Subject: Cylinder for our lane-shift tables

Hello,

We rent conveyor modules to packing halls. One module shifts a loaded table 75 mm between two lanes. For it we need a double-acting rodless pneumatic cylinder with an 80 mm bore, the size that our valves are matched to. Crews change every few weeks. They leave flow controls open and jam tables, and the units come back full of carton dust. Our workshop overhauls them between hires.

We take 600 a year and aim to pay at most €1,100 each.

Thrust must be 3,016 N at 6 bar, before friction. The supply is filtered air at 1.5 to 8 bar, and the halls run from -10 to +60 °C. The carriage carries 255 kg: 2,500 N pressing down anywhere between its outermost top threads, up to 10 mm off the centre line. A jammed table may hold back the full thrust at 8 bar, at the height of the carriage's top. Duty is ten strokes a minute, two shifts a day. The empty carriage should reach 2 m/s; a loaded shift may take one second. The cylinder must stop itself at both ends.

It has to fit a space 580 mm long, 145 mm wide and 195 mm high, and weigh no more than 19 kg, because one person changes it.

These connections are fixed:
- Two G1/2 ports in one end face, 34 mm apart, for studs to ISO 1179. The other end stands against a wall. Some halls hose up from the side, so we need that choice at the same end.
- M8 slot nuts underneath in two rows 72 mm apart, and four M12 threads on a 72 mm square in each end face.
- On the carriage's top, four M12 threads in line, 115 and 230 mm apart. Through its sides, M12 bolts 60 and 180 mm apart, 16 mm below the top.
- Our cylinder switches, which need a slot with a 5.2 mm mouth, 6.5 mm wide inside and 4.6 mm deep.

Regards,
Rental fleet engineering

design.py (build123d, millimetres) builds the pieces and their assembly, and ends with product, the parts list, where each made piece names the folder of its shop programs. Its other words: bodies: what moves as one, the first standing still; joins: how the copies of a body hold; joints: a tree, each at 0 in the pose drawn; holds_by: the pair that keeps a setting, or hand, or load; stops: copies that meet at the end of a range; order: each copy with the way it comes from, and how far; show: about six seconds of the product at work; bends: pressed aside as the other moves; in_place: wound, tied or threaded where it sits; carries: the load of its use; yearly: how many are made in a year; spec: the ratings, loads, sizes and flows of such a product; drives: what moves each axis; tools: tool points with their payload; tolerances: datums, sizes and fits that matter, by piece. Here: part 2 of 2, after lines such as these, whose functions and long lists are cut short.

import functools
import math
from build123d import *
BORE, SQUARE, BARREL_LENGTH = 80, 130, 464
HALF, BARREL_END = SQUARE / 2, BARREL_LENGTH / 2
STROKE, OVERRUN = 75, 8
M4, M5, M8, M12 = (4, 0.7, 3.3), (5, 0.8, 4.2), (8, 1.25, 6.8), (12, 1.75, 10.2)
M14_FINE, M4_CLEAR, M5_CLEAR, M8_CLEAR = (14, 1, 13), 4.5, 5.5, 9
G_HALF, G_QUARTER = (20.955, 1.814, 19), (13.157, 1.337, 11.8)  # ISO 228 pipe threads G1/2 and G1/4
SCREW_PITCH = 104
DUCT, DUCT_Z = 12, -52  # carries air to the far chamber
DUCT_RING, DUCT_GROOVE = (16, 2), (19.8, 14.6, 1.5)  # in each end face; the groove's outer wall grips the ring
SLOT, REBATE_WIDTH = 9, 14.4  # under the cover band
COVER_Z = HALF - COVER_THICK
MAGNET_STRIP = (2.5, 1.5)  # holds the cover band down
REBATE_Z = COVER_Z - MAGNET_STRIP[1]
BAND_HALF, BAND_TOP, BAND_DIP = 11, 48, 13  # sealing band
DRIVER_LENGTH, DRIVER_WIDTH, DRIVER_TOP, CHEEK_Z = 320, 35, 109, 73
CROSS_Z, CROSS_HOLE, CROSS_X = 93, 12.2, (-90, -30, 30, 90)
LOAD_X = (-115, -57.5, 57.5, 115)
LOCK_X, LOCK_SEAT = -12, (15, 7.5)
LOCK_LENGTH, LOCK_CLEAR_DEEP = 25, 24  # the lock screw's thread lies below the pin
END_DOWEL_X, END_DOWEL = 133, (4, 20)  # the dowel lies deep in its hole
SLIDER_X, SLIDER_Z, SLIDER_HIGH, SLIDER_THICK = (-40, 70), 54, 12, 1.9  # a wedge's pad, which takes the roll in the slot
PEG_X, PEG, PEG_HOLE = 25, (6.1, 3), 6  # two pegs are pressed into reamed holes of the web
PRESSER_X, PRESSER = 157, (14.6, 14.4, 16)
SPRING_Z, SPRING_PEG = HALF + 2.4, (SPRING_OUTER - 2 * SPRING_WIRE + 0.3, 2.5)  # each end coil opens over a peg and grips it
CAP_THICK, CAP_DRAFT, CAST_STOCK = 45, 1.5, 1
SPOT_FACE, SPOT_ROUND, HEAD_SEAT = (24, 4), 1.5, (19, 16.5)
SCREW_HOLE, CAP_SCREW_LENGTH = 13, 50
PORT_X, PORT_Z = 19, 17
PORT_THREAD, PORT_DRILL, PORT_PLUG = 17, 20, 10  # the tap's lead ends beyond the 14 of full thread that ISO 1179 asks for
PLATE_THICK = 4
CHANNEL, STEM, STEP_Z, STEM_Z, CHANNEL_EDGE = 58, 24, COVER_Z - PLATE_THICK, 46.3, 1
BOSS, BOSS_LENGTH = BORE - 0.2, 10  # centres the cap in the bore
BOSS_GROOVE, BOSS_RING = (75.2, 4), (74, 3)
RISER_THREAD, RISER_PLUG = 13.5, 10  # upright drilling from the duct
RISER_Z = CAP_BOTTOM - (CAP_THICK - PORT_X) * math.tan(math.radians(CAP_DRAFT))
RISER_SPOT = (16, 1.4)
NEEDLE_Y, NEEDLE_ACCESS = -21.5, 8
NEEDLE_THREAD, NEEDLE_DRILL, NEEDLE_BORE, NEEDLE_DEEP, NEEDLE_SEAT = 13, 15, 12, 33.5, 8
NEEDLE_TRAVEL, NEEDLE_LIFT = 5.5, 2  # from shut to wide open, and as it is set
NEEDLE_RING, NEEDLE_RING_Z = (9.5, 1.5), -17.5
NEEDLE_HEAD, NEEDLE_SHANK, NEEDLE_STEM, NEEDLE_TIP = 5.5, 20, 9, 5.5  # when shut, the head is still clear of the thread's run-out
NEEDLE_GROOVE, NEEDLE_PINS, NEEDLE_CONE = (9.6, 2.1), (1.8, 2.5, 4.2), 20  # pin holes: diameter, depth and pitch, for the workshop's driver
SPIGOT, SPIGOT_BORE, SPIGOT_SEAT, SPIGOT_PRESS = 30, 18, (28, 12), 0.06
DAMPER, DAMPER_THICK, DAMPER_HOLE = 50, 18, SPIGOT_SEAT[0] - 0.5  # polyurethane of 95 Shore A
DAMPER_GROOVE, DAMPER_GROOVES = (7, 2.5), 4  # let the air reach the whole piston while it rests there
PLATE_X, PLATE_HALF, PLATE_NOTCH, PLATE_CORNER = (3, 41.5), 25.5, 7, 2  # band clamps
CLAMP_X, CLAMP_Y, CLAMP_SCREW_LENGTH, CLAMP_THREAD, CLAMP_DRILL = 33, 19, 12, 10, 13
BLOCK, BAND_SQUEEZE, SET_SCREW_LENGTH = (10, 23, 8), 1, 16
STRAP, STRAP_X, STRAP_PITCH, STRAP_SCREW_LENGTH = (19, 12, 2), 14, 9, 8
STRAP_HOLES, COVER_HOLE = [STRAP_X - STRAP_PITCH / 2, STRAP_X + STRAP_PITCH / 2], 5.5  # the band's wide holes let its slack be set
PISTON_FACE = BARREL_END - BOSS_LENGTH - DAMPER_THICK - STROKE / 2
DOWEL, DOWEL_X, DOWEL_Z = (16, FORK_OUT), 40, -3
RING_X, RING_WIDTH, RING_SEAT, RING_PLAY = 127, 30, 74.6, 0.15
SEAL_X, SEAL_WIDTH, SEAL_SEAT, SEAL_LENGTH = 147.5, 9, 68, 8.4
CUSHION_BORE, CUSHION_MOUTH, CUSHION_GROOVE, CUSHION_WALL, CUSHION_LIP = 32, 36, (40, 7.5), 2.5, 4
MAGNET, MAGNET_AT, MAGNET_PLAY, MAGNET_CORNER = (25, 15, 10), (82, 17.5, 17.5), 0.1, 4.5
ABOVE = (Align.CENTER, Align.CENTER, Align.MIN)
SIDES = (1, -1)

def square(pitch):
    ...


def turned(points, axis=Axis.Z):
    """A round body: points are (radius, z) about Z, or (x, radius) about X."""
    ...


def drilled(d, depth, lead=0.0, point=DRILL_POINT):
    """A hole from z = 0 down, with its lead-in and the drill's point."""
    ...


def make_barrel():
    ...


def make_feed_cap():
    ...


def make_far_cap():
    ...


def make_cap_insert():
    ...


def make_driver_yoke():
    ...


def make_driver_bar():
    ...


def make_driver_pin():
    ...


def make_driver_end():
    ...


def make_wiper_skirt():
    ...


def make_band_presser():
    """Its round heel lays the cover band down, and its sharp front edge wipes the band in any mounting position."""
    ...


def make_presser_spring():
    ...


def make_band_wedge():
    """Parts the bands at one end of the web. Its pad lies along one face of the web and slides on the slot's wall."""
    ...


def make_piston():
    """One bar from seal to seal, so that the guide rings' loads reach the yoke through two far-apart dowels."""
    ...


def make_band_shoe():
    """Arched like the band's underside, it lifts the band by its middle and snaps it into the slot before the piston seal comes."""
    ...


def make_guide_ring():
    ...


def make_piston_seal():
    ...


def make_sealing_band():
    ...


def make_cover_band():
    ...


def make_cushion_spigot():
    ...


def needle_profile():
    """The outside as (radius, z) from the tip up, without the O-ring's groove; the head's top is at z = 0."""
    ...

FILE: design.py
def make_cushion_needle():
    outside = needle_profile()
    with BuildPart() as needle:
        add(turned([(0, outside[0][1]), *outside, (0, 0)]))
        with BuildSketch(Plane.XZ):
            with Locations((NEEDLE_GROOVE[0] / 2, NEEDLE_RING_Z)):
                Rectangle(NEEDLE_BORE, NEEDLE_GROOVE[1], align=(Align.MIN, Align.CENTER))
        revolve(axis=Axis.Z, mode=Mode.SUBTRACT)
        with Locations(*[(side * NEEDLE_PINS[2] / 2, 0) for side in SIDES]):
            add(drilled(*NEEDLE_PINS[:2]), mode=Mode.SUBTRACT)
    return needle.part


def make_damper():
    with BuildPart() as damper:
        Cylinder(DAMPER / 2, DAMPER_THICK, align=ABOVE)
        Hole(DAMPER_HOLE / 2)
        with PolarLocations(DAMPER / 2, DAMPER_GROOVES):
            Box(DAMPER / 2 + 2, *DAMPER_GROOVE, align=ABOVE, mode=Mode.SUBTRACT)
    return damper.part


def plate_outline():
    """The notch lets the pin driver through to the needle, and keeps the needle in."""
    with BuildSketch() as outline:
        with Locations((sum(PLATE_X) / 2, 0)):
            RectangleRounded(PLATE_X[1] - PLATE_X[0], 2 * PLATE_HALF, PLATE_CORNER)
        with Locations((PORT_X, NEEDLE_Y - PLATE_NOTCH / 2)):
            SlotCenterToCenter(PLATE_NOTCH, PLATE_NOTCH, rotation=90, mode=Mode.SUBTRACT)
    return outline.sketch


def make_clamp_plate():
    with BuildPart() as plate:
        extrude(plate_outline(), PLATE_THICK)
        with Locations(*[(CLAMP_X, side * CLAMP_Y) for side in SIDES]):
            Hole(M5_CLEAR / 2)
        with Locations(*[(x, 0) for x in (*STRAP_HOLES, CLAMP_X)]):
            Hole(M4[0] / 2)
    return plate.part


def make_band_strap():
    with BuildPart() as strap:
        with BuildSketch():
            RectangleRounded(*STRAP[:2], PLATE_CORNER)
            with GridLocations(STRAP_PITCH, 0, 2, 1):
                Circle(M4_CLEAR / 2, mode=Mode.SUBTRACT)
        extrude(amount=STRAP[2])
    return strap.part


def make_pressure_block():
    with BuildPart() as block:
        Box(*BLOCK, align=ABOVE)
    return block.part


# Bought parts
def hex_socket(across, z, deep):
    return extrude(Plane.XY.offset(z) * RegularPolygon(across / 2, 6, major_radius=False, mode=Mode.PRIVATE), -deep, mode=Mode.PRIVATE)


def shank(d, length):
    tip = min(0.6, 0.12 * d)
    return [(0, -length), (d / 2 - tip, -length), (d / 2, tip - length), (d / 2, 0)]


def make_socket_screw(d, length, head, high, key):
    edge = 0.09 * high
    return turned([*shank(d, length), (head / 2, 0), (head / 2, high - edge), (head / 2 - edge, high), (0, high)]) - hex_socket(key, high, 0.55 * high)


def make_button_screw(d, length, head, high, key):
    with BuildPart() as screw:
        with BuildSketch(Plane.XZ):
            with BuildLine():
                Polyline((0.2 * head + 0.2 * key, high), (0, high), *shank(d, length), (head / 2, 0), (head / 2, 0.15 * high))
                RadiusArc((0.2 * head + 0.2 * key, high), (head / 2, 0.15 * high), 0.55 * head)
            make_face()
        revolve(axis=Axis.Z)
    return screw.part - hex_socket(key, high, 0.6 * high)


def make_set_screw():
    return turned([*shank(M4[0], SET_SCREW_LENGTH), (0, 0)]) - hex_socket(2, 0, 2.5)


def make_plug(thread, length, key):
    r = thread[0] / 2
    return turned([(0, -length), (r - 1, -length), (r, 1 - length), (r, -0.8), (r - 0.8, 0), (0, 0)]) - hex_socket(key, 0, 0.6 * length)


def make_dowel(d, length):
    """A slotted spring pin to ISO 8752, as it sits in its hole."""
    with BuildPart() as pin:
        add(turned([(0.3 * d, 0), (0.43 * d, 0), (d / 2, 0.2 * d), (d / 2, length - 0.2 * d), (0.43 * d, length), (0.3 * d, length)]))
        Box(d, 0.06 * d, length, align=(Align.MIN, Align.CENTER, Align.MIN), mode=Mode.SUBTRACT)
    return pin.part


def make_parallel_pin(d, length):
    """A solid dowel to ISO 2338, m6."""
    return turned([(0, 0), (0.4 * d, 0), (d / 2, 0.1 * d), (d / 2, length - 0.1 * d), (0.4 * d, length), (0, length)])


def make_thin_nut():
    with BuildPart() as nut:
        with BuildSketch():
            RegularPolygon(3.5, 6, major_radius=False)
            Circle(M4[0] / 2, mode=Mode.SUBTRACT)
        extrude(amount=2)
    return nut.part


def make_o_ring(bore, cord):
    with BuildPart() as ring:
        Torus((bore + cord) / 2, cord / 2)
    return ring.part


def make_cushion_seal():
    """Its lips face the chamber: trapped air presses them shut, and air that comes in through the spigot folds the inner one aside."""
    rod, outer = SPIGOT / 2, CUSHION_GROOVE[0] / 2
    heel = -CUSHION_WALL - CUSHION_GROOVE[1]
    lips = heel + 7
    return turned([(heel, rod + 1), (heel, outer - 0.2), (lips, outer + 0.3), (lips, outer - 1.2), (heel + 3, rod + 2.6), (lips, rod + 1), (-CUSHION_LIP, rod - 0.3), (heel + 3, rod + 1)], Axis.X)


def make_magnet():
    with BuildPart() as magnet:
        Box(*MAGNET, align=ABOVE)
    return magnet.part


def make_magnet_strip():
    with BuildPart() as strip:
        Box(BARREL_LENGTH - 1, *MAGNET_STRIP, align=ABOVE)
    return strip.part


if __name__ == "__main__":
    axis = Pos(0, 0, HALF)
    ends = [axis * Rot(0, 0, 180), axis]  # the feed end, then the far end
    caps = [end * Pos(BARREL_END, 0, 0) for end in ends]
    along_x, along_y = Rot(0, 90, 0), Rot(-90, 0, 0)
    port_plugs = [cap * Pos(PORT_X, 0, z) * Rot(90 * side, 0, 0) * Pos(0, 0, HALF - 0.1) for cap, z in ((caps[0], PORT_Z), (caps[0], -PORT_Z), (caps[1], PORT_Z)) for side in SIDES]
    needles = [cap * Pos(PORT_X, NEEDLE_Y, STEP_Z - NEEDLE_TRAVEL + NEEDLE_LIFT) for cap in caps]
    block_z = BAND_TOP - BAND_SQUEEZE

    insert, spigot, needle, damper = make_cap_insert(), make_cushion_spigot(), make_cushion_needle(), make_damper()
    plate, strap, block = make_clamp_plate(), make_band_strap(), make_pressure_block()
    shoe, ring, seal, wedge = make_band_shoe(), make_guide_ring(), make_piston_seal(), make_band_wedge()
    driver_end, presser, spring = make_driver_end(), make_band_presser(), make_presser_spring()
    cap_screw, set_screw, nut = make_socket_screw(M12[0], CAP_SCREW_LENGTH, 18, 12, 10), make_set_screw(), make_thin_nut()
    plate_screw, strap_screw = make_button_screw(5, CLAMP_SCREW_LENGTH, 9.5, 2.75, 3), make_button_screw(4, STRAP_SCREW_LENGTH, 7.6, 2.2, 2.5)
    port_plug, riser_plug = make_plug(G_HALF, PORT_PLUG, 10), make_plug(G_QUARTER, RISER_PLUG, 7)
    piston_dowel, end_dowel = make_parallel_pin(*DOWEL), make_dowel(*END_DOWEL)
    cap_ring, duct_ring, needle_ring = make_o_ring(*BOSS_RING), make_o_ring(*DUCT_RING), make_o_ring(*NEEDLE_RING)
    cushion_seal, magnet, magnet_strip = make_cushion_seal(), make_magnet(), make_magnet_strip()

    assembly = Compound(children=[
        axis * make_barrel(),  # Barrel-1
        *[axis * Pos(0, side * (REBATE_WIDTH - MAGNET_STRIP[0] - 0.1) / 2, REBATE_Z) * magnet_strip for side in SIDES],  # Magnet strip
        axis * make_sealing_band(),  # Sealing band-1
        axis * make_cover_band(),  # Cover band-1
        caps[0] * make_feed_cap(),  # Feed cap-1
        caps[1] * make_far_cap(),  # Far cap-1
        *[cap * Pos(CAP_THICK - HEAD_SEAT[1], y, z) * along_x * cap_screw for cap in caps for y, z in square(SCREW_PITCH)],  # Cap screw
        *[place * port_plug for place in port_plugs],  # Port plug
        *[cap * Pos(PORT_X, 0, RISER_Z + RISER_SPOT[1]) * Rot(180, 0, 0) * riser_plug for cap in caps],  # Duct plug
        *[cap * Pos(-BOSS_LENGTH / 2, 0, 0) * along_x * cap_ring for cap in caps],  # Cap O-ring
        *[cap * Pos(-DUCT_GROOVE[2] / 2, 0, DUCT_Z) * along_x * duct_ring for cap in caps],  # Duct O-ring
        *[cap * spigot for cap in caps],  # Cushion spigot
        *[cap * Pos(-BOSS_LENGTH - DAMPER_THICK, 0, 0) * along_x * damper for cap in caps],  # Damper
        *[place * needle for place in needles],  # Cushion needle
        *[place * Pos(0, 0, NEEDLE_RING_Z) * needle_ring for place in needles],  # Needle O-ring
        *[cap * Pos(CLAMP_X, 0, block_z) * block for cap in caps],  # Pressure block
        *[cap * Pos(0, 0, STEP_Z) * plate for cap in caps],  # Clamp plate
        *[cap * Pos(CLAMP_X, side * CLAMP_Y, COVER_Z) * plate_screw for cap in caps for side in SIDES],  # Plate screw
        *[cap * Pos(CLAMP_X, 0, block_z + BLOCK[2] + SET_SCREW_LENGTH) * set_screw for cap in caps],  # Band set screw
        *[cap * Pos(CLAMP_X, 0, COVER_Z) * nut for cap in caps],  # Lock nut
        *[cap * Pos(STRAP_X, 0, HALF) * strap for cap in caps],  # Band strap
        *[cap * Pos(x, 0, HALF + STRAP[2]) * strap_screw for cap in caps for x in STRAP_HOLES],  # Strap screw
        *[cap * insert for cap in caps],  # Cap insert
        axis * make_driver_yoke(),  # Driver yoke-1
        axis * make_driver_bar(),  # Driver bar-1
        axis * Pos(0, 0, CROSS_Z) * along_y * make_driver_pin(),  # Driver pin-1
        axis * Pos(LOCK_X, 0, DRIVER_TOP - LOCK_SEAT[1]) * make_socket_screw(M8[0], LOCK_LENGTH, 13, 5, 5),  # Lock screw-1
        *[end * driver_end for end in ends],  # Driver end
        *[end * Pos(END_DOWEL_X, 0, CHEEK_Z) * end_dowel for end in ends],  # End dowel
        axis * make_wiper_skirt(),  # Wiper skirt-1
        *[end * Pos(PRESSER_X, 0, HALF) * presser for end in ends],  # Band presser
        *[end * Pos(PRESSER_X, 0, SPRING_Z) * spring for end in ends],  # Presser spring
        *[end * wedge for end in ends],  # Band wedge
        axis * make_piston(),  # Piston-1
        *[end * shoe for end in ends],  # Band shoe
        *[end * Pos(DOWEL_X, -DOWEL[1] / 2, DOWEL_Z) * along_y * piston_dowel for end in ends],  # Piston dowel
        *[end * Pos(RING_X, 0, 0) * ring for end in ends],  # Guide ring
        *[end * Pos(SEAL_X, 0, 0) * seal for end in ends],  # Piston seal
        *[end * Pos(PISTON_FACE, 0, 0) * cushion_seal for end in ends],  # Cushion seal
        *[axis * Pos(MAGNET_AT[0], side * MAGNET_AT[1], MAGNET_AT[2]) * Rot(-90 * side, 0, 0) * magnet for side in SIDES],  # Switch magnet
    ])


def copies(name, count=2, first=1):
    return [f"{name}-{n}" for n in range(first, first + count)]


def made(name, material, finish, **more):
    return {name: {"folder": name.lower().replace(" ", "_"), "material": material, "finish": finish, **more}}


def threaded(name, thread, length, grams):
    return {"bought": name, "material": "steel", "finish": "zinc steel", "grams": grams,
            "threads": [{"male": True, "d": thread[0], "pitch": thread[1], "from": [0, 0, 0], "to": [0, 0, -length]}]}


def cap_steps(n, plugs, way):
    """Fitting out cap n on the bench; way is the x direction of its outer face."""
    return {"group": f"cap {n}", "steps": [
        {"put": ["Feed cap-1" if n == 1 else "Far cap-1"]},
        {"put": [f"@spigot {n}"], "from": [-way, 0, 0], "travel": 20},
        {"put": [f"Cap O-ring-{n}"], "from": [-way, 0, 0], "travel": 130},
        {"put": plugs[0::2], "from": [0, -way, 0], "travel": 20},
        {"put": plugs[1::2], "from": [0, way, 0], "travel": 20},
        {"put": [f"Duct plug-{n}"], "from": [0, 0, -1], "travel": 15},
        {"put": [f"@needle {n}"], "from": [0, 0, 1], "travel": 55}]}


def piston_steps(n, way):
    """Fitting out end n of the piston; the guide ring goes on over the tongue and slides out to its seat."""
    return [
        {"put": [f"Guide ring-{n}"], "path": [[-way * RING_X, 0, 0], [0, 0, -BORE]]},
        {"put": [f"Switch magnet-{n}"], "from": [0, -way, 0], "travel": 25},
        {"put": [f"Piston seal-{n}"], "from": [way, 0, 0], "travel": 25},
        {"put": [f"Cushion seal-{n}"], "from": [way, 0, 0], "travel": 20}]


UP, ENDS = [0, 0, 1], ((1, -1), (2, 1))
THRUST_PER_BAR = math.pi / 4 * BORE ** 2 / 10
FEED_X = -BARREL_END - CAP_THICK + 4
SHUT, OPEN = -360 * NEEDLE_LIFT / M14_FINE[1], 360 * (NEEDLE_TRAVEL - NEEDLE_LIFT) / M14_FINE[1]
NEEDLES = {"feed cushion": (1, -1), "far cushion": (2, 1)}

product = {
    "name": "Rodless pneumatic cylinder, 80 mm bore",
    "yearly": 600,
    "pieces": {
        **made("Barrel", "aluminium 6063-T6", "anodised aluminium"),
        **made("Feed cap", "aluminium A356", "#cbcbcb paint"),
        **made("Far cap", "aluminium A356", "#cbcbcb paint"),
        **made("Cap insert", "ABS", "#e4e4e4 plastic"),
        **made("Cushion spigot", "aluminium 6061-T6", "anodised aluminium"),
        **made("Cushion needle", "brass C360", "brass", threads=[{"male": True, "d": M14_FINE[0], "pitch": M14_FINE[1], "from": [0, 0, 0], "to": [0, 0, -NEEDLE_HEAD]}]),
        **made("Damper", "TPU", "black plastic"),
        **made("Clamp plate", "mild steel S235", "zinc steel"),
        **made("Band strap", "mild steel S235", "zinc steel"),
        **made("Pressure block", "mild steel S235", "zinc steel"),
        **made("Sealing band", "TPU", "#3c64b4 plastic", set=True),  # extruded straight and only bent elastically by the piston, never set for good
        **made("Cover band", "stainless spring steel 301", "blackened steel", flexible=True),  # flat strip, hard-rolled and so magnetic, that springs over the wedges
        **made("Driver yoke", "aluminium 6061-T6", "anodised aluminium"),
        **made("Driver bar", "aluminium 6061-T6", "anodised aluminium"),
        **made("Driver pin", "stainless steel 303", "stainless steel"),
        **made("Driver end", "acetal (POM)", "black plastic"),
        **made("Wiper skirt", "acetal (POM)", "black plastic"),
        **made("Band presser", "acetal (POM)", "white plastic"),
        **made("Presser spring", "stainless steel 304", "stainless steel"),
        **made("Band wedge", "acetal (POM)", "white plastic"),
        **made("Piston", "aluminium 6061-T6", "aluminium"),
        **made("Band shoe", "acetal (POM)", "white plastic"),
        **made("Guide ring", "acetal (POM)", "white plastic"),
        **made("Piston seal", "TPU", "#c8a03c plastic"),
        "Cap screw": {"bought": f"ISO4762 M12x{CAP_SCREW_LENGTH}", "finish": "zinc steel"},
        "Lock screw": threaded(f"low head socket screw DIN 7984 M8x{LOCK_LENGTH} with locking patch", M8, LOCK_LENGTH, 13),
        "Plate screw": {"bought": f"ISO7380 M5x{CLAMP_SCREW_LENGTH}"},
        "Strap screw": {"bought": f"ISO7380 M4x{STRAP_SCREW_LENGTH}"},
        "Band set screw": {"bought": f"ISO4026 M4x{SET_SCREW_LENGTH}"},
        "Lock nut": {"bought": "ISO4035 M4"},
        "Piston dowel": {"bought": "ISO2338 %gx%g" % DOWEL},
        "End dowel": {"bought": "slotted spring pin ISO 8752 %gx%g" % END_DOWEL, "material": "spring steel", "finish": "blackened steel", "grams": 1.2},
        "Cap O-ring": {"bought": "ORING %gx%g" % BOSS_RING, "material": "rubber NBR"},
        "Duct O-ring": {"bought": "ORING %gx%g" % DUCT_RING, "material": "rubber NBR"},
        "Needle O-ring": {"bought": "ORING %gx%g" % NEEDLE_RING, "material": "rubber NBR"},
        "Switch magnet": {"bought": "NdFeB block magnet N42 %gx%gx%g, poled along its length" % MAGNET, "material": "neodymium", "finish": "chrome", "grams": 28},
        # The plugs tighten on a taper of 1 in 16; they are drawn parallel
        "Port plug": threaded("hex socket plug DIN 906 R1/2 with sealing coat", G_HALF, PORT_PLUG, 22),
        "Duct plug": threaded("hex socket plug DIN 906 R1/4 with sealing coat", G_QUARTER, RISER_PLUG, 8),
        "Cushion seal": {"bought": "cushioning lip seal 30x40x7, polyurethane", "material": "TPU", "finish": "#c8a03c plastic", "grams": 3},
        "Magnet strip": {"bought": "bonded ferrite magnet strip 2.5 x 1.5", "material": "ferrite", "finish": "black plastic", "grams": 6},
    },
    "bodies": {
        "frame": ["Barrel-1"],
        "carriage": ["Driver yoke-1", "Driver bar-1", "Driver pin-1", "Lock screw-1", "Wiper skirt-1", "Piston-1",
                     *[c for name in ("Driver end", "End dowel", "Band presser", "Presser spring", "Band wedge", "Band shoe", "Piston dowel",
                                      "Guide ring", "Piston seal", "Cushion seal", "Switch magnet") for c in copies(name)]],
        **{f"needle {n}": [f"Cushion needle-{n}", f"Needle O-ring-{n}"] for n in (1, 2)},
    },
    "joins": [
        *[[c, "Barrel-1", "glue"] for c in copies("Magnet strip")],
        ["Sealing band-1", "Barrel-1", "snap"],
        *[[c, "Cover band-1", "magnet"] for c in copies("Magnet strip")],
        ["Wiper skirt-1", "Driver yoke-1", "snap"],
        *[join for n, cap in ((1, "Feed cap-1"), (2, "Far cap-1")) for join in (
            [f"Cushion spigot-{n}", cap, "press"], [f"Damper-{n}", f"Cushion spigot-{n}", "press"],
            [f"Cap insert-{n}", cap, "snap"], [f"Cap O-ring-{n}", cap, "snap"], [f"Duct O-ring-{n}", "Barrel-1", "press"],
            [f"Piston dowel-{n}", "Driver yoke-1", "press"], [f"Piston dowel-{n}", "Piston-1", "press"],
            [f"Band wedge-{n}", "Driver yoke-1", "press"], [f"Band shoe-{n}", "Piston-1", "press"],
            [f"End dowel-{n}", "Driver bar-1", "press"], [f"End dowel-{n}", f"Driver end-{n}", "press"],
            [f"Presser spring-{n}", f"Driver end-{n}", "press"], [f"Presser spring-{n}", f"Band presser-{n}", "press"],
            [f"Guide ring-{n}", "Piston-1", "snap"], [f"Piston seal-{n}", "Piston-1", "snap"], [f"Cushion seal-{n}", "Piston-1", "snap"],
            [f"Switch magnet-{n}", "Piston-1", "glue"])],
    ],
    "joints": [
        {"name": "stroke", "type": "slide", "on": "frame", "moves": "carriage", "at": [0, 0, HALF], "axis": [1, 0, 0], "range": [-STROKE / 2, STROKE / 2]},
        *[{"name": name, "type": "screw", "on": "frame", "moves": f"needle {n}", "at": [way * (BARREL_END + PORT_X), way * NEEDLE_Y, HALF + STEP_Z], "axis": UP,
           "pitch": M14_FINE[1], "range": [SHUT, OPEN], "holds_by": [f"Needle O-ring-{n}", "Feed cap-1" if n == 1 else "Far cap-1"]}
          for name, (n, way) in NEEDLES.items()],
    ],
    "stops": [
        *[{"joint": "stroke", "at": way * STROKE / 2, "between": ["Piston-1", f"Damper-{n}"]} for n, way in ENDS],
        *[{"joint": name, "at": turn, "between": [f"Cushion needle-{n}", other]} for name, (n, way) in NEEDLES.items()
          for turn, other in ((SHUT, "Feed cap-1" if n == 1 else "Far cap-1"), (OPEN, f"Clamp plate-{n}"))],
    ],
    # Both bands are clamped in the caps and bent aside by the carriage, so the dip of one and the arch of the other travel with it.
    "bends": [*[["Cover band-1", c] for c in ("Driver yoke-1", "Wiper skirt-1", *copies("Band wedge"), *copies("Band presser"), *copies("Driver end"))],
              *[["Sealing band-1", c] for c in ("Driver yoke-1", *copies("Band wedge"), *copies("Band shoe"))]],
    # Supply: filtered air at 1.5 to 8 bar, through the feed cap's two G1/2 ports. The upper one drives toward +x and the lower one,
    # through the duct, toward -x. The valve stands outside; the cylinder has no wires, brake or encoder. The machine that it
    # goes into must guard the gaps between driver and caps. Rated and peak are the thrust at 6 and 8 bar before friction
    "drives": [{"joint": "stroke", "by": ["Barrel-1", "Piston-1"], "rated": round(6 * THRUST_PER_BAR), "peak": round(8 * THRUST_PER_BAR), "speed": 2000, "brake": False}],
    # Load and speed trade against each other: the needles are set so that the carriage lands with 9 J at most. At 6 bar, wide open suits
    # the empty carriage at 2 m/s, one turn from shut 30 kg at 0.6 m/s, and a quarter turn the full 255 kg at 0.15 m/s. More load at any
    # of these settings needs shock absorbers outside
    "tools": [{"on": "Driver bar-1", "at": [0, 0, HALF + DRIVER_TOP], "payload_kg": 255}],
    "carries": [{"on": ["Driver bar-1"], "newtons": 2500}],
    "order": [
        {"put": ["Barrel-1"]},
        {"put": copies("Magnet strip"), "from": UP, "travel": 10},
        {"group": "piston", "steps": [
            {"put": ["Piston-1"]},
            *[step for n, way in ENDS for step in piston_steps(n, way)],
            {"put": copies("Band shoe"), "from": UP, "travel": 25}]},
        {"group": "carriage", "steps": [
            {"put": ["Driver yoke-1"]},
            *[{"put": [f"Band wedge-{n}"], "path": [[0, way * (PEG[1] + 0.2), 0], [way * (DRIVER_LENGTH / 2 - SLIDER_X[0] + 5), 0, 0]]} for n, way in ENDS],
            {"put": ["@piston"], "from": [0, 0, -1], "travel": 70},
            {"put": copies("Piston dowel"), "from": [0, -1, 0], "travel": 70}]},
        {"put": ["@carriage"], "from": [1, 0, 0], "travel": 415},
        {"put": ["Sealing band-1"], "in_place": "threaded"},  # it is fed through the carriage while that is eased into the bore
        *[{"put": [f"Duct O-ring-{n}"], "from": [way, 0, 0], "travel": 10} for n, way in ENDS],
        *[{"group": f"needle {n}", "steps": [{"put": [f"Cushion needle-{n}"]}, {"put": [f"Needle O-ring-{n}"], "from": [0, 0, -1], "travel": 20}]} for n in (1, 2)],
        *[{"group": f"spigot {n}", "steps": [{"put": [f"Cushion spigot-{n}"]}, {"put": [f"Damper-{n}"], "from": [way, 0, 0], "travel": 40}]} for n, way in ENDS],
        cap_steps(1, copies("Port plug", 4), -1),
        cap_steps(2, copies("Port plug", 2, 5), 1),
        *[step for n, way in ENDS for step in (
            {"put": [f"@cap {n}"], "from": [way, 0, 0], "travel": 150},
            {"put": copies("Cap screw", 4, 4 * n - 3), "from": [way, 0, 0], "travel": 70})],
        *[{"put": put, "from": UP, "travel": 35} for put in (copies("Pressure block"), copies("Clamp plate"), copies("Plate screw", 4), copies("Band set screw"), copies("Lock nut"))],
        {"put": ["Cover band-1"], "from": UP, "travel": 50},
        *[{"put": put, "from": UP, "travel": 50} for put in (copies("Band strap"), copies("Strap screw", 4), ["Wiper skirt-1"])],
        {"group": "bar", "steps": [
            {"put": ["Driver bar-1"]},
            *[{"put": [f"Driver end-{n}"], "from": [way, 0, 0], "travel": 25} for n, way in ENDS],
            {"put": copies("End dowel"), "from": UP, "travel": 40},
            *[{"put": copies(name), "from": [0, 0, -1], "travel": 45} for name in ("Presser spring", "Band presser")]]},
        {"put": ["@bar"], "from": UP, "travel": 50},
        {"put": ["Driver pin-1"], "from": [0, 1, 0], "travel": 40},
        {"put": ["Lock screw-1"], "from": UP, "travel": 35},
        {"put": copies("Cap insert"), "from": UP, "travel": 35},
    ],
    "tolerances": {"together": [["Driver yoke", "Piston"]]},
    "show": [{"move": {"stroke": STROKE / 2}, "seconds": 1}, {"move": {"stroke": -STROKE / 2}, "seconds": 1.4}, {"move": {"stroke": STROKE / 2}, "seconds": 1.4},
             {"move": {"stroke": -STROKE / 2}, "seconds": 1.4}, {"move": {"stroke": 0}, "seconds": 1}],

    "spec": {
        "size": [BARREL_LENGTH + 2 * CAP_THICK, SQUARE, HALF + DRIVER_TOP],
        "grams": 17550,
        "mates": [["Feed cap-1", "G1/2"], ["Feed cap-1", "M12"], ["Far cap-1", "M12"], ["Driver bar-1", "M12"]],
        "loads": [*[{"on": "Driver bar-1", "newtons": 2500, "way": [0, 0, -1], "at": [x, 0, HALF + DRIVER_TOP]} for x in (0, LOAD_X[-1])], {"in": "Barrel-1", "bar": 8}],
        # From each port to its working chamber. Air leaves past the needle; on its way in it also folds the cushion seal's lip aside
        "flows": [{"of": "air", "bar": 8, "in": [FEED_X, 0, HALF - way * PORT_Z], "out": [way * (PISTON_FACE + STROKE / 4), 0, HALF - BORE / 3],
                   "open": {name: OPEN}, "shut": {name: SHUT}, "bore": 7} for name, (n, way) in NEEDLES.items()],
    },
}
